We supply contractors who replace circulating pumps in the heating and chilled-water plant rooms of large buildings.
We need a close-coupled end suction pump, complete with its electric motor, 2,000 a year.

1. Duty: at least 11 l/s of clean water at 6.5 m head, running continuously. No flow, from closed valve to open pipe, may overload the motor.
2. Water: up to 105 °C at 10 bar working pressure. Every casing is to be proved at 1.5 times that.
3. Supply: three-phase, 60 Hz, 230 or 460 V, from the site's own starter. Input no more than 2 kW.
4. Pipes: 3 in suction, horizontal; 2.5 in discharge, vertical. Both have flat-faced ASME B16.1 class 125 flanges with four 5/8 in bolts, on 152.4 mm and 139.7 mm circles. We need 1/4-18 NPT points for a gauge on each side and for a drain.
5. Plinth: four M12 anchors, 70 mm apart along the shaft and 212 mm across. The suction centre is 160 mm above the plinth.
6. Size: no longer than 550 mm and no heavier than 65 kg dry.
7. Service: the shaft seal must be renewable with both pipes bolted up and only 120 mm free behind the motor.
8. Surroundings: damp, dusty plant rooms. A leak at the shaft must show from outside and must not reach the winding.
9. Motor: our rebuild benches hold motors by the NEMA 145JM face (114.3 mm pilot, four 3/8-16 holes on 149.2 mm) and by the foot, 88.9 mm below the shaft, with holes 139.7 mm across and 101.6 or 127 mm along.

The maker is a general pump builder with turning, milling, grinding, sheet metal, welding, winding and paint shops. Its suppliers cover castings in all common metals, forgings, pressings, extrusions, gears, plastics, rubber and standard parts.

---

**What the duty asks of the wheel**

I design for 12.2 l/s at 7.3 m, about a tenth above the brief. A 155 mm impeller at 1,750 rpm has a tip speed of π × 0.155 × 1,750/60 = 14.2 m/s. With six vanes that trail by about 21.5° at the tip, I expect a whirl of 7.0 m/s. The wheel then puts in 14.2 × 7.0/9.81 = 10.1 m, which leaves 2.8 m for losses.

With 0.5 l/s leaking back and 65 W of disc and seal friction (both estimates), the shaft takes 12.7 × 9.81 × 10.1 + 65 = 1,320 W. The estimated peak at higher flow is 1,380 W, so a 1,490 W motor should cover the whole curve, but by only 8% on an estimate. Its rated torque is 1,490/183 = 8.1 N m.

**Choices that fix the layout**

| Question | Taken | Weighed | Why it loses |
|---|---|---|---|
| Speed | Four poles, 1,750 rpm | Two poles, 3,500 rpm | The same tip speed needs a 78 mm wheel, smaller than its 80 mm eye |
| Carrying the impeller | Motor's own bearings | Two pump bearings as well | Two 16 mm bearings at 100 mm centres add 116 mm: 612 mm long, against 550 |
| Opening the casing | At the back | At the suction side | The suction pipe would have to come off |
| Feet | Under the casing | Under the motor | Drawing the motor back would leave the casing hanging on its pipes |
| Shaft seal | Mechanical | Packed gland | Packing drips in normal running, so a drip would not signal wear |
| Motor | Closed, fan outside | Open, air through the winding | Draws damp and dust over the winding |
| Casing strength | GJL-300 with ribs | Class 30 iron, 18 mm walls throughout | About 0.1 m² × 9 mm × 7,200 kg/m³ = 6.5 kg more, out of 8 kg in hand |

**Drawing the seal out past the pipes**

The casing carries both pipe flanges and the feet. A cover closes its back, and an adapter clamps the cover and carries the motor. Removing eight 3/8-16 screws frees everything that turns. Two smaller screws hold the cover to the adapter, so it comes out with the motor and does not drag on the seal. The impeller skirt ends 76 mm inside the joint face, which sets the travel.

At an 18 bar proof the cover pushes with 1.8 × π/4 × 162² = 37 kN, or 4.6 kN a screw. Tightened to 30 N m, each screw clamps with about 30/(0.2 × 0.00953) = 15.7 kN. A 3 mm O-ring seals the cover's spigot with 2.3 mm of room, a 23% squeeze.

**Pressure in a casing that is not round**

I size the casing for 12 bar, a fifth above the brief. A round tube like the widest part of the scroll would see only 1.2 × 24/9 = 3 MPa at 12 bar. The flat walls beside the impeller bend instead, and the cutwater ties them together. I estimate 68 MPa there at 12 bar, still to be tested. Class 30 iron at a factor of four allows 52 MPa; GJL-300 gives 300/68 = 4.4 by its test bar, but in iron 20 to 40 mm thick only about 240/68 = 3.5. At the 10 bar asked, that is still 240/57 = 4.2, so the walls can stay if burst tests bear the estimate out.

The scroll wall is 18 mm behind the cutwater and falls to 9 mm. Two ribs, 18 mm thick at the parting, tie the scroll to the suction flange. The throat of 2,500 mm² passes the duty at 4.9 m/s.

**One shaft for water and motor**

The impeller's middle overhangs the drive bearing by 122 mm. I allow 120 N of radial thrust. At the relief beside the sleeve's shoulder, 24.8 mm across, that gives 120 × 84/1,497 = 7 MPa. Even tripled for the notch, that is far below the 200 MPa and more that C45 endures, so running clearance matters more than strength.

The bronze wear ring leaves 0.27 mm a side round the skirt. Fits, run-out and bending add up to 0.26 mm at worst, so I cannot go tighter. In water at 105 °C the bronze skirt outgrows the iron round the ring by 45 × 7 × 10⁻⁶ × 85 = 0.03 mm a side, which leaves 0.24 mm against 0.26. The skirt would rub at the worst fit, so the ring's bore must open by at least 0.04 mm.

System pressure on the 31.75 mm sleeve pushes the shaft toward the motor with 1.0 × 792 = 790 N at 10 bar. A 6206 bearing, locked by a circlip and a screwed retainer, takes this. With some 300 N of radial load its equivalent load is 1.4 kN, and its basic life (19.5/1.4)³ = 2,700 million turns, or about 26,000 h. The 6203 at the rear floats against a wave washer.

**Keeping a leak out of the winding**

The adapter's bore falls from both ends to a slot underneath, with a sight slot above. A rubber slinger on the shaft throws off what creeps along it. The motor's shaft opening has 0.3 mm of clearance a side and no rubbing seal.

**A motor for two voltages**

The stator has 36 slots and 288 turns a phase, split into two groups. Nine leads join the groups in series for 460 V or in parallel for 230 V. The core is pressed into the frame and pinned.

**What 2,000 a year does to the shapes**

This volume pays for patterns, dies and moulds, but not for metal left to be machined away.

| Pieces | Material | Process and what it asks |
|---|---|---|
| Casing | Cast iron GJL-300 | Sand cast on a waterway core and a ring core; 1° draft; cover and ring seats turned in one chucking |
| Cover, adapter, motor shields | Cast iron | Sand cast; spigots and seats turned |
| Impeller | Phosphor bronze | Sand cast on one core, turned, broached, balanced |
| Wear ring | Bronze CuSn12 | Turned from tube |
| Sleeve, impeller washer | Stainless 316 | Turned |
| Shaft | Steel C45 | Turned, milled, seats ground between centres |
| Motor frame, foot, tag plate | Steel DC01 | Cut, rolled or bent, welded; frame then expanded to size, so only its ends are turned |
| Motor stand | Steel DC01 | Laser cut, then bent |
| Stator and rotor cores | Electrical steel M400-50A | Stamped and stacked |
| Rotor cage | Aluminium A380 | Die cast through the rotor's slots |
| Windings | Copper | Wound, drawn into lined slots, varnished |
| Fan | PP-GF30 | Moulded; drafted blades |
| Fan cover | Steel DC01 | Drawn and pierced |
| Conduit box; lid | Aluminium A380; steel DC01 | Die cast with draft; laser cut |
| Bearing retainer, nameplate bracket | Steel S235; S355 | Laser cut, then turned; laser cut, then bent |
| Nameplates | Aluminium 5052-H32 | Laser cut; the motor's is rolled |
| Gaskets, slinger, phase separators | Rubber, foam, aramid paper | Die cut |

Bought parts are the seal, bearings, O-rings, key, earthing ring, plain and wave washers, shims, screws, nuts, studs, pins, circlips, plugs, grease nipples, slot insulation, phase strip, lacing cord and wiring fittings.

**Order of assembly**

1. Weld the frame's fittings, expand it, then turn and drill it. Wind and varnish the stator, press it in and pin it.
2. Shrink the rotor on the shaft, grind and balance it, and add retainer, bearings and drive shield.
3. Slide the rotor in; fit rear shield, through-bolts, fan, fan cover, conduit box and stand.
4. Add slinger, sleeve, adapter, cover with seal seat, key, seal head and impeller.
5. Prove the casing at 18 bar, press the wear ring into it, slide the unit in and tighten crosswise.
6. Fit the plugs and test for leaks.

**Check against the brief**

1. Duty: to be tested. I expect 12.2 l/s at 7.3 m at 1,750 rpm. A380 conducts poorly for a cage and may slip by over 5%; at 1,700 rpm that becomes 11.9 l/s at 6.9 m. The cage's slip and heat must be worked out; purer aluminium would lower both. Overload: to be tested; estimated peak 1,380 W against 1,490 W.
2. Water: seal rated 12 bar and 121 °C. For 105 °C the wear ring's bore must still open by at least 0.04 mm. The strength of casing and cover is to be tested; every casing is proved at 18 bar against the 15 asked. The thick iron behind the cutwater will be weaker than a test bar, so the first castings are to be burst.
3. Supply: both voltages met by the nine leads. Input is to be tested; estimated 1,720 W, plus the cage's extra slip loss.
4. Pipes: met; flat faces, four 19 mm holes each on 152.4 and 139.7 mm circles, and three 1/4-18 NPT ports.
5. Plinth: met; 15 mm holes at 70 × 212 mm, shaft at 160 mm.
6. Size: met; 496 mm long against 550. Mass: met by estimate, 57 kg against 65.
7. Service: met; 76 mm of travel plus a little clearance, out of 120 mm.
8. Surroundings: the leak shows at the lower slot. Keeping leakage, damp and dust out past the 0.3 mm shaft gap is to be tested.
9. Motor: met; face and foot as listed.

The motor overhangs: the pump's weight acts about 100 mm behind the discharge's centre, 40 mm beyond the casing's feet, on which alone it would tip until anchored. So a stand of 3 mm steel fills the 71 mm between the motor's foot and the plinth. The motor unit's 36 kg act about 170 mm behind the discharge, right at the front edge of its foot, so the stand reaches 63 mm farther forward. When the eight screws come out, the unit rests on the stand and slides back with it.

Shims between foot and stand, 1 mm as drawn, are changed until the stand bears without lifting the casing's feet. Four M8 screws free the foot for the rebuild bench. With the motor drawn back 76 mm, the stand ends 395 mm behind the discharge's centre. The brief doesn't say whether the plinth reaches that far, so the buyer must confirm it. The seal is lubricated by water and must never run dry.

design.py (build123d, millimetres) builds the pieces and their assembly, and ends with product, the parts list, where each made piece names the folder of its shop programs. Its other words: bodies: what moves as one, the first standing still; joins: how the copies of a body hold; joints: a tree, each at 0 in the pose drawn; springs: their two ends; cables: drawn only; order: each copy with the way it comes from, and how far; show: about six seconds of the product at work; stands: false if it is held, hung or bolted down; in_place: wound, tied or threaded where it sits; yearly: how many are made in a year; spec: the ratings, loads, sizes and flows of such a product; drives: what moves each axis; tools: tool points with their payload. Part 1 of 4:

FILE: design.py
"""Close-coupled end suction pump, 3 x 2.5 x 6 in, on a 2 hp four-pole 145JM motor.

Stations (_X) run along the shaft from the discharge centre line toward the inlet. Angles run from +y over the top, as the shaft turns.
Round pieces lie along X, with their origin on the shaft's axis at their own station.
"""
import functools
import math
from itertools import repeat

from build123d import *


AXIS_Z = 160  # shaft above the soles
DRAFT = 1
BREAK = 0.6  # chamfer of machined edges
DEBURR = 0.5  # chamfer of bolt holes, and of edges where a cut runs out on the cast skin
BRUSHED = 0.2  # break of the cut edges of thin sheet
POINT, CARBIDE = 118, 140  # points of a twist drill and of a carbide one
FIT = 0.04  # mean play of the slip fits on the shaft and in the motor, off the inner part
SPIGOT_FIT = 0.07  # mean play of the three turned spigots from the motor to the casing
PRESS = 0.04  # interference of press fits
UNC_D, UNC_PITCH, UNC_DRILL, UNC_CLEAR = 9.525, 25.4 / 16, 8, 10.5  # 3/8-16 UNC
UNC_LENGTH, UNC_AF, UNC_HEAD = 25.4, 14.3, 6  # hex cap screw 3/8-16 x 1 in
UNC_LONG, UNC_FLANGED = 28.6, (9.9, 20.6, 1.5)  # 1 1/8 in; head, flange and its edge of the hex flange screw, ASME B18.2.1
QUARTER_D, QUARTER_PITCH, QUARTER_DRILL, QUARTER_CLEAR = 6.35, 25.4 / 20, 5.1, 7  # 1/4-20 UNC
QUARTER_LENGTH, QUARTER_AF, QUARTER_HEAD = 19.05, 11.1, 4  # hex cap screw 1/4-20 x 3/4 in
# 1/4-18 NPT, ASME B1.20.1: drilled to the minor diameter, and a taper tap is run in to the L1 gauge; plugs are set with sealant
NPT_MOUTH, NPT_PITCH, NPT_TAPER, NPT_DRILL, NPT_DEEP, NPT_DRILLED = 13.6, 25.4 / 18, 1 / 16, 11.4, 13, 18
NPT_D = round(NPT_MOUTH - NPT_TAPER * NPT_DEEP / 2, 1)  # ports and plugs are drawn plain, at the taper's mean major diameter
PITCH = {4: 0.7, 5: 0.8, 6: 1, QUARTER_D: QUARTER_PITCH, UNC_D: UNC_PITCH, NPT_D: NPT_PITCH}  # by diameter; the others are metric coarse
M4_CLEAR, M5_CLEAR = 4.5, 5.5
PLUG_IN, PLUG_OUT, PLUG_SQUARE, PLUG_HEAD = 9, 5.5, 9.5, 9  # square head plug, ASME B16.14

# Casing: flat-faced flanges to ASME B16.1 class 125, 3 in and 2.5 in
INLET_X, INLET_D, INLET_T, INLET_PCD, INLET_BORE = 98, 190.5, 22, 152.4, 78
OUTLET_Z, OUTLET_D, OUTLET_T, OUTLET_PCD, OUTLET_BORE = 207, 177.8, 19.5, 139.7, 63.5
FLANGE_HOLE = 19  # for 5/8 in bolts
BACK_SINK = 1.4  # back countersink of the discharge flange's holes; 0.5 of it shows on the drafted underside
WORKING_BAR, PROOF_BAR = 12, 18
# Walls at the sections below, for 12 bar; they are thickest behind the cutwater, which ties the front wall to the joint ring
SCROLL_WALLS, NECK_WALLS = [18, 13, 10.5, *[9] * 7], [9, 9, *[7] * 5]
SCROLL_WAY_X = [-2.5, -2.5, -2.5, -2, -1, *[0] * 5]  # middle of the scroll's waterway
OUTLET_R = OUTLET_BORE / 2 + NECK_WALLS[-1]
# Outside of the volute: angle, outer radius, half depth, half width
SCROLL = [(90, 100.5, 20, 25.5), (120, 103.5, 21, 26), (150, 107, 22.5, 27), (180, 111, 24, 28), (210, 116, 26, 29),
          (240, 121, 28, 29.5), (270, 125, 29.5, 30), (300, 129, 31, 30.5), (330, 132.5, 32, 31), (360, 136, 33, 31.5)]
# Outside of the discharge neck: y, z, heading, half depth, half width
NECK = [(96.5, 42, 110, 33.5, 31.5), (75, 79, 128, 34, 31.5), (44.5, 108, 136, 36.5, 33.5), (20.5, 137.5, 127, 36.5, 35), (5, 165, 110, 38, 37.5),
        (0, 190, 92, OUTLET_R, OUTLET_R), (0, OUTLET_Z + 5, 90, OUTLET_R, OUTLET_R)]
# Ribs round the volute: angle and radius of the centre, slope, half depth, half width
NECK_HOOP, SCROLL_HOOP = (57, 113, 43, 38, 36), (180, 87, 180, 30, 33)
# Where the scroll is widest, deep ribs tie it to the suction flange: angle, radius at the flange, outer radius
FINS, FIN_T, FIN_BACK_X, FIN_KNEE_X, FIN_ROOT_X = [(270, 80, 117), (0, 56, 146)], 18, -20, 30, 84
CROTCH, CROTCH_T = [(1, 60, 2.5), (85, 60, 4), (1, 150, 4)], 53  # solid metal between the neck and the scroll's start, which backs the cutwater
RIB_T, HOOP_T, BLEND, WIDE_BLEND, RIDGE_R = 8, 9, 3, 5, 400
NECK_RIB_X, RIB_ROOT_X = (-44, 47), -30.5  # back and front edge of the ribs under the discharge flange; back edge at the joint ring
RUN_OUT = 0.2  # depth at which the blends of the rings and bosses run into the volute's skin
ARROW_X, ARROW_H, ARROW_R, ARROW_ANGLES, ARROW_W = 33, 4, 111, (26, 41, 51), (4, 12)  # cast rotation arrow: tail, barbs and point; shank and head
BEAD_X, BEAD_R, BEAD_W = 31.5, 92, 9  # ring bead on the front wall
FRONT_X, DISH_X, THROAT_R = 27.5, 16.5, 56  # front wall, where its dish leaves the volute, and the suction neck
FLANGE_BLEND = 6  # of each neck into its flange; it ends short of the flange nuts' seats
JOINT_X, JOINT_L, JOINT_R, JOINT_BORE = -40, 30, 92.5, 162
JOINT_PCD, JOINT_SCREWS, JOINT_BOSS_R, JOINT_TAP, JOINT_DRILL = 186, 8, 13, 15, 17.5
JOINT_ANGLES = [(k + 0.5) * 360 / JOINT_SCREWS for k in range(JOINT_SCREWS)]
JOINT_BAND = (JOINT_ANGLES[5], 180)  # start and arc over which the joint ring is as wide as its bosses
CHAMBER_X, CHAMBER_HALF, CHAMBER_R, CHAMBER_CORNER = -1.5, 15, 83, 9  # middle, half width, radius and front corner of the impeller chamber
CHAMBER_BACK_X, CHAMBER_FRONT_X = CHAMBER_X - CHAMBER_HALF, CHAMBER_X + CHAMBER_HALF
# The throat of 2500 mm2 matches the impeller's whirl at 12 l/s. The cutwater's thin nose stands well off the vanes, and its thick heel ties the walls.
CUTWATER_NOSE, CUTWATER_HEEL = (92, 77.5, 3), (82.5, 84.5, 10)  # radius, angle and rounding of its two corners
CUTWATER_BACK, CUTWATER_BLEND, OPENING_ARC = 115, 7, 180  # heading of its back, depth of its blend into the walls, length of the opening before it
GAUGE_X, GAUGE_Z, PORT_BOSS_R = 53, 172, 13  # discharge gauge port
INLET_GAUGE_X = 80  # suction gauge port in the flange's rim
DRAIN_X, DRAIN_Z, DRAIN_BOSS_R = 64, -112, 16
PORT_WAY = 8
FOOT_L, FOOT_IN, FOOT_OUT, FOOT_T = 122, 62, 131, 15
FOOT_HOLES, FOOT_HOLE = (70, 212), 15  # EN 733 pattern
LEG_T, LEG_LEAN, LEG_TAPER, LEG_H = 11, 23, 29, 80
GUSSET_T, GUSSET_LEAN = 13, 28

# Impeller, wear ring, sleeve and seal
IMPELLER_X, IMPELLER_D, IMPELLER_WIDTH, SHROUD_T, EYE_D = -5, 155, 16, 4, 80
# Pressed in, the wear ring leaves 0.27 a side. Of that, at worst, the three spigots take 0.105, the shields 0.03, the impeller's fit 0.02, the bearings 0.015, run-out 0.05 and the shaft's bending 0.04.
SKIRT_D, SKIRT_X, SKIRT_PLAY = 90, 36, 0.6
HUB_X, HUB_D, NOSE_X, NOSE_D = -40, 52, 4, 34
SPRING_PILOT_D, SPRING_PILOT_L = 44, 5  # the hub's step, which centres and seats the seal's spring
SOCKET_D, HUB_RING_X, HUB_GROOVE = 31.9, -36.5, (34.85, 2.65)  # the hub takes the sleeve's end and seals on it with an O-ring
VANES, VANE_R, VANE_OFFSET, VANE_TIP_R, VANE_BLEND = 6, 60, 31, 79, 2  # one arc, which trails by 28 degrees at the eye and 21.5 at the tip
VANE_SECTIONS = [(-10, 32, 4.8), (7, 40, 4.2), (24, 48, 3.6)]  # place from the outlet's middle, radius of the leading edge, thickness
SHROUD_BACK_X, SHROUD_FRONT_X = (IMPELLER_X + side * (IMPELLER_WIDTH / 2 + SHROUD_T) for side in (-1, 1))  # outer faces at the tip
RING_X, RING_L, RING_D = 21, 17, 98
GASKET_T, STOP_H, STOP_D = 1.5, 1.2, 28  # the nose gasket lies round the washer's collar, which the screw clamps metal to metal
WASHER_T, WASHER_RIM, WASHER_BORE, WASHER_GROOVE = 6.5, 4.5, 10, (13, 17, 1.15)  # O-ring groove under the screw's flange: inner wall, outer wall, depth
SLEEVE_D, SLEEVE_END_X, SLEEVE_RING_X, SLEEVE_GROOVE, SLEEVE_RAMP = 31.75, -32, -46, (27.7, 2.15), 2
SEAL_L, SEAT_L, SEAT_D = 27, 11.1, 47.6  # 1.25 in elastomer bellows seal with a cup seat
SEAL_X = HUB_X + SPRING_PILOT_L - SEAL_L
SEAL_RING_R, SEAL_SHEET, SEAL_SPRING_X, SEAL_SPRING_R, SEAL_WIRE, SEAL_COILS = 21.5, 0.6, 3.6, 23.7, 2.8, 3
SLINGER_X, SLINGER_BORE, SLINGER_D, SLINGER_T = -96, 28, 50, 3

# Cover and adapter
RIM_D, RIM_T, COVER_BACK_X, COVER_RING_X, COVER_GROOVE = 171, 5, -79, -32, (157.4, 4)
COVER_X, COVER_T = -21.5, 12  # wet face and flat wall
COVER_BOSS_D, COVER_BOSS_L, COVER_THROAT = 66, 11, 35
# Two screws keep the cover on the adapter, so that it draws out of the casing with the motor and spares the seal
COVER_SCREW_R, COVER_ANGLES, COVER_LUG_R, COVER_TAP = 72, [45, 225], 8, (QUARTER_D, 13.5, QUARTER_DRILL, 16)
ADAPTER_D, ADAPTER_T, ADAPTER_FOOT_T = 228.6, 13, 9.5
LAND_H, LAND_W = 1, 19  # machined lands under the screw heads
BARREL_D, BARREL_BORE, BARREL_FALL, SIGHT_X, SIGHT_SLOT = 112, 96, 5, -74, (30, 8)  # the bore falls by so many degrees from both ends to the drain slot
WEEP_R, WEEP_W = 68, 6  # a hole drains the bottom of the cover's pocket, and a notch the recess for the motor's pilot
TAG_X, TAG_ANGLE, TAG_R, TAG_OFFSET, TAG_SIZE = -8.5, 131, 137.5, 15.5, (61, 72)  # nameplate
BRACKET_T, BRACKET_BEND, BRACKET_SCREW, PLATE_T = 3, 45, 2, 0.5
SCREW_WASHER = (10.3, 18, 1.6)

# Motor face, shaft end and foot: NEMA 145JM
FACE_X, FACE_PCD, PILOT_D, PILOT_H = -105, 149.2, 114.3, 4
FACE_ANGLES = [45, 135, 225, 315]
LAND_X, RECESS_X = FACE_X + ADAPTER_FOOT_T + LAND_H, FACE_X + PILOT_H + 0.5  # of the adapter
SHAFT_END_X, STEP_X, SHOULDER_X = FACE_X + 108, FACE_X + 72, FACE_X + 16
SHAFT_END_D, SLEEVE_SEAT_D, SHOULDER_D, SHAFT_TAP = 22.225, 25.4, 29.4, (UNC_D, 22, UNC_DRILL, 27)
KEY_W, KEY_L, KEY_FLOOR = 4.76, 41.3, 8.5
KEY_X = NOSE_X - 0.2 - KEY_L
KEYWAY_TOP = KEY_FLOOR + KEY_W + 0.15
NOTCH_X, NOTCH_W, NOTCH_TOP, NOTCH_R = KEY_X - 0.5, KEY_W + 0.5, KEY_FLOOR + KEY_W + 1, 1.5  # in the sleeve
BASE_H, BASE_HALF, BASE_T, BASE_X, BASE_L = 88.9, 80.5, 3, -168, 151
BASE_HOLE, BASE_SPAN, BASE_HOLES_X = 8.7, 139.7, [-181 - along for along in (0, 101.6, 127)]
BASE_KNEE, BASE_SLOPE, BASE_CORNER = 60, 60, 10
BASE_SADDLE, BASE_CREST_R, BASE_KNEE_R = 28, 3, 6  # half the arc that lies on the frame and the inner bend radii
# Stand under the motor's foot; it reaches forward of the foot, as the motor unit's weight acts at the foot's front edge
STAND_T, STAND_HALF, STAND_SHIM, STAND_REACH = 3, 90, 1, 63
STAND_H = AXIS_Z - BASE_H - STAND_SHIM
STAND_HOLES = [(x - BASE_X, side * BASE_SPAN / 2) for side in (-1, 1) for x in BASE_HOLES_X[::2]]

# Motor housing
MOTOR_R, FRAME_T, FRAME_X, FRAME_END_X, SPIGOT_L = 84, 3, -133, -343, 6
FRAME_BORE_R, REGISTER_R, REGISTER_L = MOTOR_R - FRAME_T, 81.5, SPIGOT_L + 1  # the bore is expanded to size for the stator; only the shields' registers are turned
POCKET_X, POCKET_L, POCKET_DEEP = -119, 22, 5  # blind vents of the drive shield
POCKET_FIRST, POCKET_ARC, POCKET_STEP, POCKETS = 1, 8.5, 12.5, 3  # degrees below the shaft
REAR_X, REAR_WALL = -357, 5
TIE_R, TIE_ANGLES, TIE_L = 78, [65, 115, 245, 295], 235  # through-bolts M5, close under the frame and each behind a stator tooth
TIE_NOTCH, TIE_RELIEF = 6, (9, 5)  # their open notches in the stator's back; drill and depth of their reliefs in the shields' spigots
NIPPLES = [(-116, 90), (-350, 105)]  # station, angle
NIPPLE_TAP, GREASE_WAY, GREASE_RIB = (6, 8, 5, 46), 2.5, 10  # thread, its depth, drill, its depth
FACE_TAP, TIE_TAP, COWL_TAP = (UNC_D, 17, UNC_DRILL, 22), (5, 15, 4.2, 18), (4, 8.5, 3.3, 10.5)
COWL_X, COWL_R, COWL_T, COWL_KNEE_X, COWL_END_X, COWL_END_R = -345, 90.5, 1, -370, -398, 67
COWL_SCREW_X, COWL_ANGLES, COWL_NOTCH = -351, [90, 210, 330], 17
LUG_R = COWL_R - COWL_T - 0.15  # the lugs under the fan cover leave room for its paint
VENTS, VENT_R, VENT_SIZE = 20, 44, (30, 6)  # air inlet
RATING_X, RATING_ANGLE, RATING_W, RATING_ARC, RATING_CROWN = -186.5, 154, 64, 30, 34  # motor nameplate; half arcs
RIVET_ARCS, PLATE_CORNER = (-31, -19, 19, 31), 4
RIVET, STATOR_PIN = (2, 4, 2.15, 3.5, 1.2), (4, 8, 4.15, 7, 2.4)  # grooved pins ISO 8746: hole, length, shank as driven, head and its height
RIVET_CLEAR, RIVET_NOTCH = 2.5, 3  # holes in the nameplate; room for the rivets' points in the stator's back
STATOR_PIN_ANGLE, STATOR_PIN_DRILLED = 0, 10  # opposite the conduit box, drilled through frame and stator together
STATOR_PIN_PILOT = (3.9, 5.2)  # diameter and length of its plain end, which keys the stator; its ridges bite in the frame
PAD_X, PAD_W, PAD_ANGLE, PAD_ARC, PAD_T = -321, 21, 77, 16, 2  # tag plate on top of the frame; half arc

# Inside the motor
BEARING_X, DRIVE_BEARING = -135, (30, 40.2, 9.5, 62, 16)  # 6206: bore, inner ring, ball, outside, width
REAR_BEARING_X, REAR_BEARING = -346, (17, 24.4, 6.7, 40, 12)  # 6203
BEARING_FRONT_X, REAR_SHOULDER_X = BEARING_X + DRIVE_BEARING[4], REAR_BEARING_X + REAR_BEARING[4]
SEAT_OVER, LOCKED_PLAY, FLOATING_PLAY = 0.01, 0.015, 0.017  # mean sizes of the bearing seats, ISO 286: k5 on the shaft, H7 in the drive shield, G6 in the rear one
WAVE_WASHER = (33.2, 39.6, 0.5, 1.9)  # bore, outside, sheet, working height; free it is 3.55 high, and so presses with 70 N
RETAINER_D, RETAINER_BORE, RETAINER_T, RETAINER_SPIGOT = 90, 54, 5, 2.5  # its spigot is centred by the bearing's seat and clamps the outer ring
DRIVE_HUB_X = BEARING_X - RETAINER_SPIGOT + 0.1
DRIVE_HUB_WALL, REAR_HUB_WALL = 4, 4.5  # from each shield's outer face to the floor of its grease room
EARTHING_RING_X, EARTHING_RING_L, EARTHING_BORE, BRUSH_L = BEARING_X - 1, 7, 39, 1.5  # only the fibres of its brush reach the shaft
RETAINER_SCREW_D, RETAINER_SCREW_R, RETAINER_ANGLES, RETAINER_SINK = 5, 38.5, [0, 180], 11.2  # countersinks for ISO 10642 M5
CORE_X, CORE_L, STATOR_BORE, AIR_GAP = -273, 102, 98, 0.35
LAMINATION_T, CORE_STOCK = 0.5, 0.15  # the stacks are ground by so much a side
SLOTS, SLOT_MOUTH, SLOT_TOP, SLOT_BOTTOM, LINER_T, LINER_OUT = 36, 2.6, (50, 2.5), (65, 3.8), 0.25, 3  # slot ends: radius, half width
PHASES, POLES, WEDGE_T, CORD_W, CORD_T = 3, 4, 0.8, 1.2, 0.5
SLOT_STEP, BELT = 360 / SLOTS, SLOTS // (PHASES * POLES)  # slots of one phase under one pole
COIL_NECK_L, COIL_END_L, COIL_SHOULDER = 8, 28, 14
COIL_TIERS = [(61, 71), (51.2, 61 - LINER_T)]  # radii of the outer and the inner end turns
SEPARATOR_R = 72.5  # the separators between the phases stand proud of the end turns
CONDUCTORS, WIRE_D, VOLTS, AMPS, HERTZ, RPM = 48, 1.0, 460, 2.9, 60, 1750  # conductors in a slot
COIL_TAILS = (20, 90)  # start and finish of a group, in degrees from its first slot
LEAD_D, LEAD_PITCH, LEAD_BEND = 2.2, 2.4, 9  # 18 AWG, 600 V, class F; spacing and bend radius
# Leads and star links lie side by side on the back of the rear end turns, laced and varnished with them: radius of the links, and the lanes of T1 to T9 outward from it
STAR_R, LEAD_LANES, LEAD_STEP = 55, [3, 4, 5, 4, 3, 5, 1, 2, 2], 15
LEAD_X, CROWN_LANES = CORE_X - COIL_END_L - LEAD_D / 2, (5, 1)  # the lanes in which they leave the outer and the inner end turns
# 288 turns a phase give 0.72 T in the air gap, 1.7 T in the teeth of stator and rotor, 1.15 T in the yoke and 1.7 T under the notches of the through-bolts
BARS, BAR_ARCS_R, ROTOR_TOOTH = 28, (35, 45.2), 4.8  # the bars are drops between parallel teeth; radii to the centres of their two arcs
SKEW, END_RING_L, END_RING_R = SLOT_STEP, 6, (22, 48)
BLADES, BLADE_SIZE, BLADE_L, PEG_D = 7, (13, 3.5), 10, 5.5  # cooling blades and balancing pegs on each end ring
GATES, GATE_W, GATE_T, GATE_STUB = 4, 8, 4.5, 0.3  # die casting gates on one ring's rim, and what trimming leaves of them
ROTOR_SEAT_D, RELIEF, CENTRE_D = 36, (2, 0.3), (11, 5)  # grinding reliefs: width, depth; 60 degree centres at the pump and fan ends
FAN_X, FAN_R, FAN_L, FAN_BLADES, FAN_WALL = -361, 72, 24, 9, 2.5
FAN_HUB_L, FAN_NOSE, FAN_SEAT_D, FAN_FLAT = 13, 3, 15, 6  # the hub's nose stands out of the disc and bears on the shaft's shoulder
FAN_LEAD_IN = (15.5, 5)  # drill and depth
FAN_FLAT_PLAY, FAN_CORNER = 0.1, 1.5  # the bore's flat stands off the shaft's, so that its corners can be round
DRIVE_CLIP = (28.6, 1.5, 3.5, 5, 4, 4.2, 2)  # DIN 471: groove, thickness, back, lug height, lug width, gap, plier hole
FAN_CLIP = (14.3, 1, 2.2, 3.6, 3.4, 3.3, 1.7)

# Conduit box; its pieces have z outward from the frame's skin
BOX_X, BOX_ANGLE, BOX_SIZE, BOX_H, BOX_CORNER, BOX_WALL = -294, 180, (71, 99), 49.5, 5, 2.8
FLARE, FLARE_LIP, FLARE_ANGLE, FLARE_BLEND = 1.5, 2, 18, 12  # the mouth widens to the lid
LID_SIZE, LID_CORNER = [side + 2 * FLARE for side in BOX_SIZE], BOX_CORNER + FLARE
BOX_GAP, LID_GAP, LID_T, LID_SCREWS = 2, 1, 1.5, (58, 86)
LID_Z = BOX_H + LID_GAP
BOX_GASKET_T, LID_GASKET_T = 3, 1.5  # sponge; the box's feet and collars seat on metal when it is squeezed by a third
BOX_GASKET, LID_OPENING = (74, 36), (62, 89, 22)  # width and half arc; sides and corner of the lid gasket's opening
STUD_X, BOX_SEAT_Z, BOX_SEAT_R, EARTH_ARC = 22, 6, 7, 14
GROMMET_X, GROMMET_ARC = -10, -10  # from the box's middle; it lies behind the end turns, in line with the leads
LEAD_HOLE, GROMMET_BORE, GROMMET_D, GROMMET_LIP = 12, 8, 16, 2  # the nine leads fill its bore
BOX_WINDOWS = [(GROMMET_X, GROMMET_ARC, 18), (0, EARTH_ARC, 23)]  # in floor and gasket, round the grommet and the earth stud: place, arc, diameter
BOX_FEET = [(0, 11, 13), (-21, 5, 9), (21, 5, 9)]  # in line with each stud: arc, diameter, hole in the gasket
LID_TAP, POST_R, POST_CORE_D, COLLAR_D, ENTRY_Z = (4, 10, 3.3, 13), 3.5, 4.5, 6.5, 30

# Studs, nuts, wire connectors, cable tie and entry plug
STUD_D, STUD_L, STUD_NECK, STUD_FLANGE, STUD_CLEAR = 5, 12, 2, (6.5, 1), 7  # ISO 13918 PT
NUT_AF, NUT_FLANGED = 8, (5, 11.8, 1)  # DIN 6923: height, flange and its edge
SPLICE_D, SPLICE_L, SPLICE_DEEP = 11, 21.5, 15  # twist-on connector
SPLICE_PITCH, SPLICE_Y, SPLICE_Z = 13, 22, (44, 32.5)  # their mouths: one row for the lines, one for the links
LOOP_Y, LOOP_Z = -36, 13.5  # each lead has about 150 free, folded along the box's floor and back: far end and height of the middle one
STRAP_W, STRAP_T, STRAP_HEAD = 3.6, 1.2, (4.6, 6.4, 6.2)  # cable tie
ENTRY_D, CAP_D, CAP_H, CAP_DEEP, CAP_BARB, CAP_WALL, CAP_FINGERS = 22, 26.5, 1.5, 9, (0.4, 3.8), 1.3, 6

UP = (Align.CENTER, Align.CENTER, Align.MIN)
DOWN = (Align.CENTER, Align.CENTER, Align.MAX)


def polar(r, angle):
    return r * math.cos(math.radians(angle)), r * math.sin(math.radians(angle))


def tan(angle):
    return math.tan(math.radians(angle))


def axial(x, r=0, angle=0, way=1):
    """A place at station x whose z points along the shaft."""
    return Plane((x, *polar(r, angle)), x_dir=(0, *polar(1, angle + 90)), z_dir=(way, 0, 0)).location


def radial(x, r, angle):
    """A place at station x whose z points away from the shaft."""
    return Plane((x, *polar(r, angle)), x_dir=(1, 0, 0), z_dir=(0, *polar(1, angle))).location


def meridian(angle):
    """The plane through the shaft at that angle: station, radius."""
    return Plane((0, 0, 0), x_dir=(1, 0, 0), z_dir=(0, *polar(1, angle + 90)))


def outline(corners, plane=Plane.XY):
    """A sketch through corners (u, v) or (u, v, radius)."""
    with BuildSketch(plane) as sketch:
        Polygon(*[corner[:2] for corner in corners], align=None)
        for u, v, *radius in corners:
            if radius:
                fillet(sketch.vertices().sort_by_distance((u, v, 0))[0], radius[0])
    return sketch.sketch


def half_section(origin, corners):
    """The half section of a round piece from corners (station, radius), with the piece's origin at that station."""
    return outline([(x - origin, *rest) for x, *rest in corners])


def ring(bore, outside, length, start=0):
    """The half section of a plain ring."""
    return outline([(start, bore / 2), (start + length, bore / 2), (start + length, outside / 2), (start, outside / 2)])


def drilled(d, deep):
    """The room of a blind hole, down from z = 0, with the drill's point."""
    with BuildPart() as hole:
        revolve(outline([(0, 0), (d / 2, 0), (d / 2, -deep), (0, -deep - d / 2 / tan(POINT / 2))], Plane.XZ))
    return hole.part


def tapped(d, deep, drill, drill_deep, point=POINT):
    """The room of a blind tapped hole, down from z = 0, with the drill's point."""
    with BuildPart() as hole:
        revolve(outline([(0, 0), (d / 2, 0), (d / 2, -deep), (drill / 2, -deep), (drill / 2, -drill_deep), (0, -drill_deep - drill / 2 / tan(point / 2))], Plane.XZ))
    return hole.part


def rib(sketch, thick, radius):
    """A cast rib with rounded edges, centred on its sketch."""
    with BuildPart() as plate:
        extrude(sketch, amount=thick / 2, both=True)
        fillet(plate.faces().filter_by(Axis((0, 0, 0), sketch.face().normal_at())).edges(), radius)
    return plate.part


def tapered(plan, start, end, draft):
    """A sketch (y, z) drawn along the shaft from one station to another, narrowing by the draft."""
    with BuildPart() as body:
        extrude(plan, amount=abs(end - start), taper=draft)
    return Plane.YZ.offset(start) * (body.part if end > start else body.part.mirror(Plane.XY))


def parted(low, high, half):
    """Corners (x, v) of a wall that lies from low to high at the casing's parting, x = 0, and thins both ways by the draft."""
    fall = half * tan(DRAFT)
    return [(0, low, RIDGE_R), (half, low + fall), (half, high - fall), (0, high, RIDGE_R), (-half, high - fall), (-half, low + fall)]


def both_sides(body, x, y, z):
    """The edges nearest to a point and to its mirror image across the casing's parting."""
    return [body.edges().sort_by_distance((side * x, y, z))[0] for side in (-1, 1)]


def faces_at(body, axis, at):
    """The flat faces that lie across an axis at that place."""
    return body.faces().filter_by(axis).filter_by_position(axis, at - 0.01, at + 0.01)


def boss(r, high, edge, draft):
    """A drafted boss with a rounded top edge."""
    with BuildPart() as post:
        Cone(r, r - high * tan(draft), high, align=UP)
        fillet(post.edges().sort_by(Axis.Z)[-1], edge)
    return post.part


# ---------------------------------------------------------------- casing

GAUGE, DRAIN, INLET_GAUGE = axial(GAUGE_X, GAUGE_Z, 90), axial(DRAIN_X, -DRAIN_Z, 270), radial(INLET_GAUGE_X, INLET_D / 2, 0)
PORTS = [(GAUGE, 29), (DRAIN, DRAIN_X - 5), (INLET_GAUGE, 58)]  # mouth, depth of the way
INLET_HOLES = [axial(INLET_X, INLET_PCD / 2, angle) for angle in FACE_ANGLES]
OUTLET_HOLES = [Location((*polar(OUTLET_PCD / 2, angle), OUTLET_Z)) for angle in FACE_ANGLES]
ANCHOR_HOLES = [Location((x * FOOT_HOLES[0] / 2, y * FOOT_HOLES[1] / 2, -AXIS_Z), (180, 0, 0)) for x, y in ((1, 1), (-1, 1), (-1, -1), (1, -1))]
JOINT_HOLES = [axial(JOINT_X, JOINT_PCD / 2, angle, -1) for angle in JOINT_ANGLES]
INLET_RIM = [(INLET_X, INLET_D / 2 - BREAK), (INLET_X - BREAK, INLET_D / 2), (INLET_GAUGE_X - PORT_BOSS_R - 1, INLET_D / 2)]
# The chamfer behind the suction flange's rim runs on as a shallow vee across the gauge boss
INLET_VEE = [(INLET_X - INLET_T + 2 * DEBURR, INLET_D / 2 + DEBURR), (INLET_X - INLET_T - 0.1, INLET_D / 2 - DEBURR - 0.1),
             (INLET_X - INLET_T - 2 * DEBURR, INLET_D / 2 - DEBURR - 0.1), (INLET_X - INLET_T - 4 * DEBURR, INLET_D / 2 + DEBURR)]
# Bores for the cover, with a lead-in for its O-ring, and for the wear ring
COVER_SEAT = [(JOINT_X, JOINT_BORE / 2 + 1), (JOINT_X + 2.5, JOINT_BORE / 2), (CHAMBER_BACK_X + 1, JOINT_BORE / 2)]
RING_SEAT = [(RING_X - 2, RING_D / 2 + 1), (RING_X + 1, RING_D / 2), (RING_X + RING_L, RING_D / 2)]


def casing_drain_boss():
    """Drafted from the port's mouth to a round end past the parting"""
    end = DRAIN_BOSS_R - 2
    with BuildPart() as post:
        revolve(outline([(0, 0), (DRAIN_BOSS_R - (DRAIN_X + end) * tan(DRAFT), 0), (DRAIN_BOSS_R, -DRAIN_X - end, end), (0, -DRAIN_X - end)], Plane.XZ))
    return post.part


def oval(y, z, heading, half_depth, half_width):
    plane = Plane((0, y, z), x_dir=(0, *polar(1, heading + 90)), z_dir=(0, *polar(1, heading)))
    points = [plane.from_local_coords((half_depth * u, half_width * v)) for u, v in (polar(1, 45 * k) for k in range(8))]
    return Face(Wire([Edge.make_spline(points, periodic=True, parameters=list(range(9)))]))


def scroll_sections(walls):
    return [oval(*polar(r - depth, angle), angle + 90, depth - less, width - less) for (angle, r, depth, width), less in zip(SCROLL, walls)]


def neck_sections(walls):
    return [oval(y, z, heading, depth - less, width - less) for (y, z, heading, depth, width), less in zip(NECK, walls)]


@functools.cache
def volute_tube(less=0):
    """Scroll and discharge neck, so far inside their skin."""
    with BuildPart() as tube:
        loft(scroll_sections(repeat(less)) + neck_sections(repeat(less)))
    return tube.part


@functools.cache
def casing_foot():
    """The foot on the +y side: leaning leg, gusset and sole."""
    low, leg, half = FOOT_T - AXIS_Z - 2, FOOT_IN + LEG_T, FOOT_L / 2
    toe, lean, high, knee = FOOT_OUT - 1, LEG_H * tan(LEG_LEAN), low + LEG_H, low + 2
    tip = half - (high - knee) * tan(LEG_TAPER)
    with BuildPart() as sole:
        extrude(outline(parted(FOOT_IN, FOOT_OUT + FOOT_T, FOOT_L), Plane.XY.offset(-AXIS_Z)), amount=2 * FOOT_T, dir=(0, 0, 1))
        extrude(outline(parted(-AXIS_Z - FOOT_T, FOOT_T - AXIS_Z, FOOT_L), Plane.XZ), amount=2 * FOOT_OUT, both=True, mode=Mode.INTERSECT)
    with BuildPart() as foot:
        extrude(outline(parted(FOOT_IN, leg, FOOT_L), Plane.XY.offset(low)), amount=math.hypot(lean, LEG_H), dir=(0, *polar(1, 90 + LEG_LEAN)))
        extrude(outline([(toe, low), (leg - 3, low), (leg - 3 - lean, high), (toe - LEG_H * tan(GUSSET_LEAN), high)], Plane.YZ), amount=GUSSET_T / 2, both=True)
        for y, radius in (((toe + leg) / 2, 2.5), (leg - lean / 2, WIDE_BLEND + 1)):
            fillet(both_sides(foot, GUSSET_T / 2, y, low + LEG_H / 2), radius)
        add(sole.part)
        fillet(both_sides(foot, half / 2, leg, knee), WIDE_BLEND - 1)
        extrude(outline([(-half, -2 * AXIS_Z), (half, -2 * AXIS_Z), (half, knee, 20), (tip, high), (-tip, high), (-half, knee, 20)], Plane.XZ),
                amount=2 * FOOT_OUT, both=True, mode=Mode.INTERSECT)
        extrude(outline(parted(0, FOOT_OUT, FOOT_L)), amount=2 * AXIS_Z, both=True, mode=Mode.INTERSECT)
        fillet(both_sides(foot, half / 2, FOOT_IN, low), 2 * WIDE_BLEND)  # heel
        fillet([edge for y in (FOOT_IN, FOOT_OUT) for edge in both_sides(foot, half, y, 3 - AXIS_Z)], BLEND)
        fillet(both_sides(foot, half, (leg + toe) / 2, knee), 2)
    return foot.part


def casing_neck_ribs():
    """Ribs up the front and back of the discharge neck, and the web under its overhang."""
    back, front = NECK_RIB_X
    with BuildPart() as ribs:
        extrude(outline([(-30, 50, 4), (BEAD_X - 4, 50, 4), (BEAD_X + 2, 108, 60), (front, 158, 20), (front, OUTLET_Z - 2, 4), (back, OUTLET_Z - 2, 4),
                         (back, 148, 40), (-31, 108, 30)], meridian(90)), amount=RIB_T, both=True)
        extrude(outline(parted(-HOOP_T / 2, HOOP_T / 2, 2 * front)), amount=OUTLET_Z, both=True, mode=Mode.INTERSECT)
        fillet(ribs.faces().filter_by(lambda face: abs(face.normal_at().Y) < 0.1).edges().filter_by(lambda edge: abs(edge.center().Y) > 1), 2.5)
        add(rib(outline([(3, 80, 4), (3, OUTLET_Z - 16, 4), (-45, OUTLET_Z - 6, 4), (-48, 135, 200), (-58, 66, 4)], Plane.YZ), RIB_T, 2.5))
        fillet(ribs.edges(Select.NEW), WIDE_BLEND)
    return ribs.part


def casing_rib_root():
    """The blend of the back rib into the joint ring"""
    with BuildPart() as root:
        with Locations((RIB_ROOT_X / 2, 0, JOINT_R - 1)):
            Box(RIB_T - RIB_ROOT_X, 2 * RIB_T, 2, align=DOWN)
        with BuildSketch(Plane.XY.offset(JOINT_R - 2)), Locations((RIB_ROOT_X / 2, 0)):
            RectangleRounded(-RIB_ROOT_X, RIB_T - 2 * RUN_OUT, 2.3)
        extrude(amount=2 * BLEND)
        fillet(root.edges(Select.NEW), BLEND)
    return root.part


def casing_arrow():
    (tail, barbs, point), (shank, head) = ARROW_ANGLES, ARROW_W
    with BuildSketch() as arrow:
        SlotArc(Edge.make_three_point_arc(*(polar(ARROW_R - fall, angle) for fall, angle in ((3, tail), (2, (tail + barbs) / 2), (0, barbs + 2)))), shank)
        add(outline([(*polar(ARROW_R - head / 2, barbs), 1), (*polar(ARROW_R + head / 2, barbs - 1), 1), (*polar(ARROW_R + 3, point), 1)]))
        offset(amount=ARROW_H)
    return tapered(arrow.sketch, ARROW_X - ARROW_H, ARROW_X, 45)


def casing_outlet():
    """Discharge flange with its drafted underside."""
    under = OUTLET_Z - OUTLET_T
    with BuildPart() as outlet:
        with Locations((0, 0, OUTLET_Z)):
            Cylinder(OUTLET_D / 2, 2 * OUTLET_T, align=DOWN)
        extrude(outline(parted(under, OUTLET_Z + OUTLET_T, OUTLET_D), Plane.XZ), amount=OUTLET_D, both=True, mode=Mode.INTERSECT)
        fillet(outlet.edges().filter_by(Axis.Y, reverse=True).filter_by_position(Axis.Z, under - 1, under + 3), 1.5)
    return outlet.part


def casing_gauge_boss():
    """Runs up into the discharge flange, so that no thin sand stands between the two."""
    with BuildSketch() as plan, Locations((0, GAUGE_Z + OUTLET_T / 2)):
        SlotCenterToCenter(OUTLET_T, 2 * PORT_BOSS_R, rotation=90)
    return tapered(plan.sketch, 0, GAUGE_X, DRAFT)


def casing_fin(angle, root, top):
    """A deep rib from the suction flange over the scroll"""
    low = THROAT_R - 10
    with BuildPart() as fin:
        extrude(outline([(FIN_BACK_X, low, 5), (FIN_ROOT_X, low, 5), (FIN_ROOT_X, root, 5), (FIN_KNEE_X, top, 30), (FIN_BACK_X, top, 20)], meridian(90)), amount=FIN_T, both=True)
        extrude(outline(parted(-FIN_T / 2, FIN_T / 2, INLET_X)), amount=OUTLET_Z, both=True, mode=Mode.INTERSECT)
        fillet(fin.faces().filter_by(lambda face: abs(face.normal_at().Y) < 0.1).edges().filter_by(lambda edge: abs(edge.center().Y) > 1), BLEND)
    return fin.part.rotate(Axis.X, angle - 90)


def hoop_plate(angle, centre, slope, depth, width, thick=HOOP_T):
    with BuildSketch(Location((0, *polar(centre, angle))) * meridian(slope).location) as section:
        Ellipse(width, depth)
    return rib(section.sketch, thick, 3.5)


def casing_neck_hoop():
    """The rib round the neck with its blends, which runs out on the crotch."""
    *place, depth, width = NECK_HOOP
    with BuildPart() as hoop:
        add(volute_tube(RUN_OUT))
        add(hoop_plate(*NECK_HOOP))
        fillet(hoop.edges(Select.NEW), BLEND)
        add(hoop_plate(*place, depth + HOOP_T, width + HOOP_T, 2 * HOOP_T), mode=Mode.INTERSECT)
    return hoop.part


def casing_volute():
    with BuildPart() as volute:
        add(volute_tube())
        split(bisect_by=Plane.XY.offset(OUTLET_Z - OUTLET_T / 2), keep=Keep.BOTTOM)
        add(casing_outlet())
        fillet(volute.edges(Select.NEW), FLANGE_BLEND)
        add(casing_gauge_boss())
        fillet(volute.edges(Select.NEW), WIDE_BLEND - 1)
        add(rib(outline(CROTCH, Plane.YZ), CROTCH_T, 2))
        fillet(volute.edges(Select.NEW), WIDE_BLEND)
        add(casing_neck_ribs())
        fillet(volute.edges(Select.NEW), BLEND)
        for foot in (casing_foot(), casing_foot().mirror(Plane.XZ)):
            add(foot)
            fillet(volute.edges(Select.NEW), WIDE_BLEND - 1)
        with Locations(DRAIN):
            add(casing_drain_boss())
        fillet(volute.edges(Select.NEW), WIDE_BLEND)
        for plate in (hoop_plate(*SCROLL_HOOP), *(casing_fin(*fin) for fin in FINS)):
            add(plate)
            fillet(volute.edges(Select.NEW), BLEND)
        add([casing_neck_hoop(), casing_arrow()])
    return volute.part


def casing_rings():
    """The joint ring with its screw bosses, and the ring bead, each blended into the volute."""
    def seam(side):
        return rings.edges(Select.NEW).filter_by(lambda edge: side * edge.center().X > root + 0.01 and edge.bounding_box().size.Y > 0.1)

    root = -JOINT_X - JOINT_L
    with BuildSketch() as joint:
        with PolarLocations(JOINT_R - 2, JOINT_SCREWS, JOINT_ANGLES[0]):
            Circle(JOINT_BOSS_R)
        SlotArc(Edge.make_circle(JOINT_R - 2, start_angle=JOINT_BAND[0], end_angle=sum(JOINT_BAND)), 2 * JOINT_BOSS_R)
        Circle(JOINT_R)
        fillet(joint.vertices().filter_by(lambda v: abs(math.hypot(v.X, v.Y) - JOINT_R) < 0.01 and abs(v.Y) > 1), 7)
    with BuildPart() as rings:
        add(volute_tube(RUN_OUT))
        add(tapered(joint.sketch, -root, JOINT_X, DRAFT))
        fillet(seam(-1), WIDE_BLEND)
        revolve(outline([(root, 0), (root, BEAD_R + 0.6), (BEAD_X, BEAD_R, 4), (BEAD_X, 0)], meridian(80)), Axis.X)
        fillet(seam(1), WIDE_BLEND - 1)
        split(bisect_by=Plane.XY.offset(GAUGE_Z - 2 * PORT_BOSS_R), keep=Keep.BOTTOM)
    return rings.part


def casing_barrel():
    """Front wall inside the bead, ribbed suction neck and suction flange."""
    flange_back, bead_in, rough_rim = INLET_X - INLET_T, BEAD_R - BEAD_W, INLET_D / 2 + 2 * WIDE_BLEND
    with BuildPart() as gauge_boss:
        with Locations((0, 0, WIDE_BLEND)):
            Cylinder(PORT_BOSS_R, INLET_D / 4 + WIDE_BLEND, align=DOWN)
        fillet(gauge_boss.edges().sort_by(Axis.Z)[-1], BLEND)
    with BuildPart() as barrel:
        revolve(outline([(-30, 0), (-30, BEAD_R - 1), (DISH_X, BEAD_R - 1, 20), (BEAD_X, BEAD_R - BEAD_W / 3, 1.5), (BEAD_X, bead_in, 4), (FRONT_X, bead_in - 2.5, 3),
                         (FRONT_X, THROAT_R, 18), (flange_back, THROAT_R, FLANGE_BLEND), (flange_back, rough_rim), (INLET_X, rough_rim), (INLET_X, 0)]), Axis.X)
        with Locations(INLET_GAUGE):
            add(gauge_boss.part)
        fillet(barrel.edges(Select.NEW), WIDE_BLEND - 1)
        low_rib = [(10, THROAT_R - 10, 4), (flange_back + 6, THROAT_R - 10, 4), (flange_back + 6, THROAT_R + 7, 4), (FRONT_X + 3, THROAT_R + 3, 15),
                   (BEAD_X - 1, BEAD_R - 3, 4), (10, BEAD_R - 3, 4)]
        add([rib(outline(low_rib, meridian(angle)), RIB_T, 3) for angle in (90, 180)] + [casing_fin(*fin) for fin in FINS])
        fillet(barrel.edges(Select.NEW), 2.5)
        revolve(outline([*INLET_RIM, (INLET_RIM[-1][0], INLET_D), (INLET_X, INLET_D)]), Axis.X, mode=Mode.SUBTRACT)
    return barrel.part


@functools.cache
def casing_outside():
    """The casting's outer form, solid."""
    with BuildPart() as casing:
        add(casing_volute())
        add(casing_rings())
        revolve(ring(0, 2 * BEAD_R - BEAD_W, 40, DISH_X), Axis.X, mode=Mode.SUBTRACT)  # the dish inside the bead
        add(casing_barrel())
        add(casing_rib_root())
    return casing.part


def casing_throat():
    """The opening from the chamber to the neck; its oval end runs round the cutwater, which so meets both walls without a corner"""
    (nose_r, nose_angle, _), wide = CUTWATER_NOSE, 2 * CHAMBER_HALF
    heel, nose = ((*polar(r, angle), rounding) for r, angle, rounding in (CUTWATER_HEEL, CUTWATER_NOSE))
    start, (run, rise) = heel[0] - CUTWATER_BLEND, polar(CHAMBER_CORNER, CUTWATER_BACK)
    cutwater = outline([(start, heel[1]), heel, nose, (nose[0] + run, nose[1] + rise)], Plane.YZ.offset(CHAMBER_X))
    end = nose_angle - math.degrees((CUTWATER_BLEND + 1) / nose_r)
    with BuildPart() as throat:
        with BuildSketch(Plane.XZ.offset(-start)), Locations((CHAMBER_X, heel[1] - CUTWATER_BLEND)):
            Ellipse(CHAMBER_HALF, CUTWATER_BLEND)
            Rectangle(wide, CHAMBER_HALF, align=(Align.CENTER, Align.MAX))
        sweep(path=Wire(cutwater.edges().sort_by(SortBy.LENGTH)[:-1]))
        with BuildSketch(meridian(end - OPENING_ARC)), Locations((CHAMBER_X, CHAMBER_R - CHAMBER_CORNER - 2)):
            Rectangle(wide, wide, align=(Align.CENTER, Align.MIN))
        revolve(axis=Axis.X, revolution_arc=OPENING_ARC)
    return throat.part


@functools.cache
def casing_waterway():
    """The cored room: inlet, impeller chamber, volute and neck"""
    back, front = CHAMBER_BACK_X, CHAMBER_FRONT_X
    with BuildPart() as water:
        loft([Pos(x, 0, 0) * section for x, section in zip(SCROLL_WAY_X, scroll_sections(SCROLL_WALLS))] + neck_sections(NECK_WALLS))
        # Metal stays behind the tapped holes and under the dish
        revolve(outline([(back, 0), (back, 99, 8), (-45, 120), (-45, 0)]), Axis.X, mode=Mode.SUBTRACT)
        revolve(outline([(front, 0), (front, CHAMBER_R + 1), (45, 118), (45, 0)]), Axis.X, mode=Mode.SUBTRACT)
        revolve(outline([(back, 0), (back, CHAMBER_R, 2), (front, CHAMBER_R, CHAMBER_CORNER), (front, 58, 12), (RING_X, RING_D / 2),
                         (RING_X, EYE_D / 2 + 0.2), (INLET_X, INLET_BORE / 2), (INLET_X, 0)]), Axis.X)
        add(casing_throat())
    return water.part

def make_casing():
    with BuildPart() as casing:
        add(casing_outside())
        add(casing_waterway(), mode=Mode.SUBTRACT)
        revolve(outline([(JOINT_X, 0), *COVER_SEAT, *RING_SEAT, (RING_X + RING_L, 0)]), Axis.X, mode=Mode.SUBTRACT)
        for places, d, deep in ((INLET_HOLES, FLANGE_HOLE, INLET_T), (OUTLET_HOLES, FLANGE_HOLE, OUTLET_T), (ANCHOR_HOLES, FOOT_HOLE, FOOT_T)):
            with Locations(places):
                Cylinder(d / 2, deep + 1, align=DOWN, mode=Mode.SUBTRACT)
        chamfer([edge for wire in faces_at(casing, Axis.X, INLET_X)[0].inner_wires() for edge in wire.edges()], DEBURR)
        for level in (OUTLET_Z, -AXIS_Z):
            chamfer(faces_at(casing, Axis.Z, level).edges().filter_by(GeomType.BSPLINE, reverse=True), DEBURR)
        with Locations((0, 0, OUTLET_Z + DEBURR)):  # the cored mouth is countersunk
            Cone(OUTLET_BORE / 2 - 3 * DEBURR, OUTLET_BORE / 2 + 2 * DEBURR, 5 * DEBURR, align=DOWN, mode=Mode.SUBTRACT)
        with Locations(OUTLET_HOLES), Locations((0, 0, -OUTLET_T)):
            Cone(FLANGE_HOLE / 2 + BACK_SINK, FLANGE_HOLE / 2 - BACK_SINK, 2 * BACK_SINK, align=UP, mode=Mode.SUBTRACT)
        revolve(outline(INLET_VEE, meridian(180)), Axis.X, mode=Mode.SUBTRACT)
        with Locations(JOINT_HOLES):
            add(tapped(UNC_D, JOINT_TAP, UNC_DRILL, JOINT_DRILL, CARBIDE), mode=Mode.SUBTRACT)
        for mouth, deep in PORTS:
            with Locations(mouth):
                add(tapped(NPT_D, NPT_DEEP, NPT_DRILL, NPT_DRILLED) + drilled(PORT_WAY, deep), mode=Mode.SUBTRACT)
    return casing.part


# ---------------------------------------------------------------- wet end

def make_wear_ring():
    with BuildPart() as wear:
        revolve(ring(SKIRT_D + SKIRT_PLAY, RING_D + 2 * PRESS, RING_L), Axis.X)
        chamfer(wear.edges().filter_by(GeomType.CIRCLE), BREAK)
    return wear.part


def vane_arc(root):
    """A vane's middle line from that radius to the tip."""
    start, end = (math.degrees(math.acos((r ** 2 - VANE_OFFSET ** 2 - VANE_R ** 2) / (2 * VANE_OFFSET * VANE_R))) for r in (root, VANE_TIP_R))
    with BuildLine() as middle:
        CenterArc((VANE_OFFSET, 0), VANE_R, start, end - start)
    return middle.edge()


def impeller_vane():
    with BuildPart() as vane:
        for x, root, thick in VANE_SECTIONS:
            with BuildSketch(Plane.YZ.offset(IMPELLER_X + x - HUB_X)):
                SlotArc(vane_arc(root), thick)
        loft()
    return vane.part


@functools.cache
def impeller_passages():
    """The cored room between the shrouds and vanes."""
    back, front, out, eye, vane = SHROUD_BACK_X + SHROUD_T, SHROUD_FRONT_X - SHROUD_T, IMPELLER_D / 2 + 10, EYE_D / 2, impeller_vane()
    with BuildPart() as room:
        revolve(half_section(HUB_X, [(back, out), (front, out), (front + 2, eye + 0.5, 14), (SKIRT_X, eye), (SKIRT_X, 0), (NOSE_X, 0), (NOSE_X, NOSE_D / 2),
                                     (back, NOSE_D / 2 + 3, 16)]), Axis.X)
        add([vane.rotate(Axis.X, 360 * k / VANES) for k in range(VANES)], mode=Mode.SUBTRACT)
        fillet(room.edges(Select.NEW), VANE_BLEND)
    return room.part


HUB_SOCKET = [(HUB_X, SOCKET_D / 2 + BREAK), (HUB_X + BREAK, SOCKET_D / 2), (SLEEVE_END_X, SOCKET_D / 2), (SLEEVE_END_X, SHAFT_END_D / 2 + BREAK), (SLEEVE_END_X + BREAK, SHAFT_END_D / 2)]


def make_impeller():
    pilot, seat, (groove, wide) = SPRING_PILOT_D / 2, HUB_X + SPRING_PILOT_L, HUB_GROOVE
    with BuildPart() as impeller:
        revolve(half_section(HUB_X, [
            (HUB_X, 0), (HUB_X, pilot - 1.5), (HUB_X + 2, pilot), (seat, pilot), (seat, HUB_D / 2 - BREAK), (seat + BREAK, HUB_D / 2), (SHROUD_BACK_X, HUB_D / 2, 5),
            (SHROUD_BACK_X, IMPELLER_D / 2), (SHROUD_FRONT_X, IMPELLER_D / 2), (SHROUD_FRONT_X + 2, SKIRT_D / 2, 10),
            (SKIRT_X - BREAK, SKIRT_D / 2), (SKIRT_X, SKIRT_D / 2 - BREAK), (SKIRT_X, 0)]), Axis.X)
        add(impeller_passages(), mode=Mode.SUBTRACT)
        revolve(half_section(HUB_X, [(HUB_X, 0), *HUB_SOCKET, (NOSE_X, SHAFT_END_D / 2), (NOSE_X, 0)]), Axis.X, mode=Mode.SUBTRACT)
        revolve(ring(0, groove, wide, HUB_RING_X - HUB_X - wide / 2), Axis.X, mode=Mode.SUBTRACT)  # O-ring groove
        Box(NOSE_X - HUB_X, KEY_W + FIT, KEYWAY_TOP, align=(Align.MIN, Align.CENTER, Align.MIN), mode=Mode.SUBTRACT)  # keyway, ANSI B17.1
    return impeller.part


def make_sleeve():
    bore, out, (groove, wide) = SLEEVE_SEAT_D / 2, SLEEVE_D / 2, SLEEVE_GROOVE
    with BuildPart() as sleeve:
        revolve(half_section(SHOULDER_X, [(SHOULDER_X, bore + BREAK), (SHOULDER_X, out - 0.4), (SHOULDER_X + 0.4, out), (SLEEVE_END_X - SLEEVE_RAMP, out), (SLEEVE_END_X, out - BREAK),
                                          (SLEEVE_END_X, bore), (SHOULDER_X + BREAK, bore)]), Axis.X)
        revolve(ring(0, groove, wide, SLEEVE_RING_X - SHOULDER_X - wide / 2), Axis.X, mode=Mode.SUBTRACT)  # O-ring groove
        with BuildSketch(Plane.YZ.offset(NOTCH_X - SHOULDER_X)):  # notch for the key's end
            RectangleRounded(NOTCH_W, NOTCH_TOP, NOTCH_R, align=(Align.CENTER, Align.MIN))
        extrude(amount=KEY_L, mode=Mode.SUBTRACT)
    return sleeve.part


def make_nose_gasket():
    with BuildPart() as gasket:
        revolve(ring(STOP_D, NOSE_D, GASKET_T), Axis.X)
    return gasket.part


def make_impeller_washer():
    inner, outer, deep = WASHER_GROOVE
    with BuildPart() as washer:
        revolve(outline([(0, WASHER_BORE / 2), (0, STOP_D / 2), (STOP_H, STOP_D / 2), (STOP_H, NOSE_D / 2), (WASHER_RIM, NOSE_D / 2), (WASHER_T, 12),
                         (WASHER_T, WASHER_BORE / 2)]), Axis.X)
        revolve(ring(inner, outer, -deep, WASHER_T), Axis.X, mode=Mode.SUBTRACT)  # for the screw's O-ring
    return washer.part


def make_slinger():
    with BuildPart() as slinger:
        revolve(ring(SLINGER_BORE, SLINGER_D, SLINGER_T), Axis.X)
    return slinger.part


SEAL_CHAMBER = [(COVER_X, 36), (SEAL_X - 1, 29.5, 3)]
COVER_POCKET = [(COVER_BACK_X + COVER_BOSS_L, 36), (COVER_X - COVER_T, 43, 5), (COVER_X - COVER_T, 71.4, 4), (JOINT_X - RIM_T, 72)]
COVER_HOLES = [axial(-RIM_T, COVER_SCREW_R, angle, -1) for angle in COVER_ANGLES]
WEEP_HOLE = axial(-RIM_T, WEEP_R, 270)


def cover_wall(stock=0):
    """The outer wall of the cover's pocket with the bosses of its screws; stock lies on its back."""
    *_, (floor, foot, radius), (back, mouth) = COVER_POCKET
    inner, outer, far = COVER_SCREW_R - 2 * COVER_LUG_R, RIM_D / 2, 2 * back - floor
    with BuildPart() as wall:
        revolve(half_section(JOINT_X, [(floor + 1, inner), (floor, inner), (floor, foot, radius), (far, 2 * mouth - foot), (far, outer), (floor + 1, outer)]), Axis.X)
        with Locations([axial(floor - JOINT_X + 0.5, COVER_SCREW_R, angle, -1) * Rotation(0, 0, 90) for angle in COVER_ANGLES]):
            add(boss(COVER_LUG_R + 1, floor - back + 2 * BLEND, 2, 2 * DRAFT))
        fillet(wall.edges(Select.NEW), BLEND)
        revolve(ring(0, COVER_GROOVE[0] - 2, floor - back + stock + 1, -RIM_T - stock), Axis.X, mode=Mode.INTERSECT)
    return wall.part


def make_cover():
    """Closes the casing and houses the seal"""
    wet, back, rim, spigot = COVER_X, JOINT_X - RIM_T, (RIM_D - SPIGOT_FIT) / 2, (JOINT_BORE - SPIGOT_FIT) / 2
    mouth, floor, seat, throat, grip = SEAL_X - 1, SEAL_X - SEAT_L, SEAT_D / 2, COVER_THROAT / 2, COVER_BOSS_D / 2
    groove, wide = COVER_GROOVE
    with BuildPart() as cover:
        revolve(half_section(JOINT_X, [
            *SEAL_CHAMBER, (mouth, seat + 0.8), (mouth - 1.5, seat), (floor, seat), (floor, throat), (COVER_BACK_X, throat),
            (COVER_BACK_X, grip - BREAK), (COVER_BACK_X + BREAK, grip), (COVER_BACK_X + COVER_BOSS_L, grip, 1), *COVER_POCKET,
            (back, rim - BREAK), (back + BREAK, rim), (JOINT_X, rim), (JOINT_X, spigot), (wet - 2, spigot), (wet, spigot - 1)]), Axis.X)
        revolve(ring(groove, RIM_D, wide, COVER_RING_X - JOINT_X - wide / 2), Axis.X, mode=Mode.SUBTRACT)  # O-ring groove
        add(cover_wall())
        with Locations(COVER_HOLES):
            add(tapped(*COVER_TAP), mode=Mode.SUBTRACT)
    return cover.part


def adapter_bore(x):
    """A corner of the adapter's cored bore, which is widest at the drain slot."""
    return x, BARREL_BORE / 2 - abs(x - SIGHT_X) * tan(BARREL_FALL)
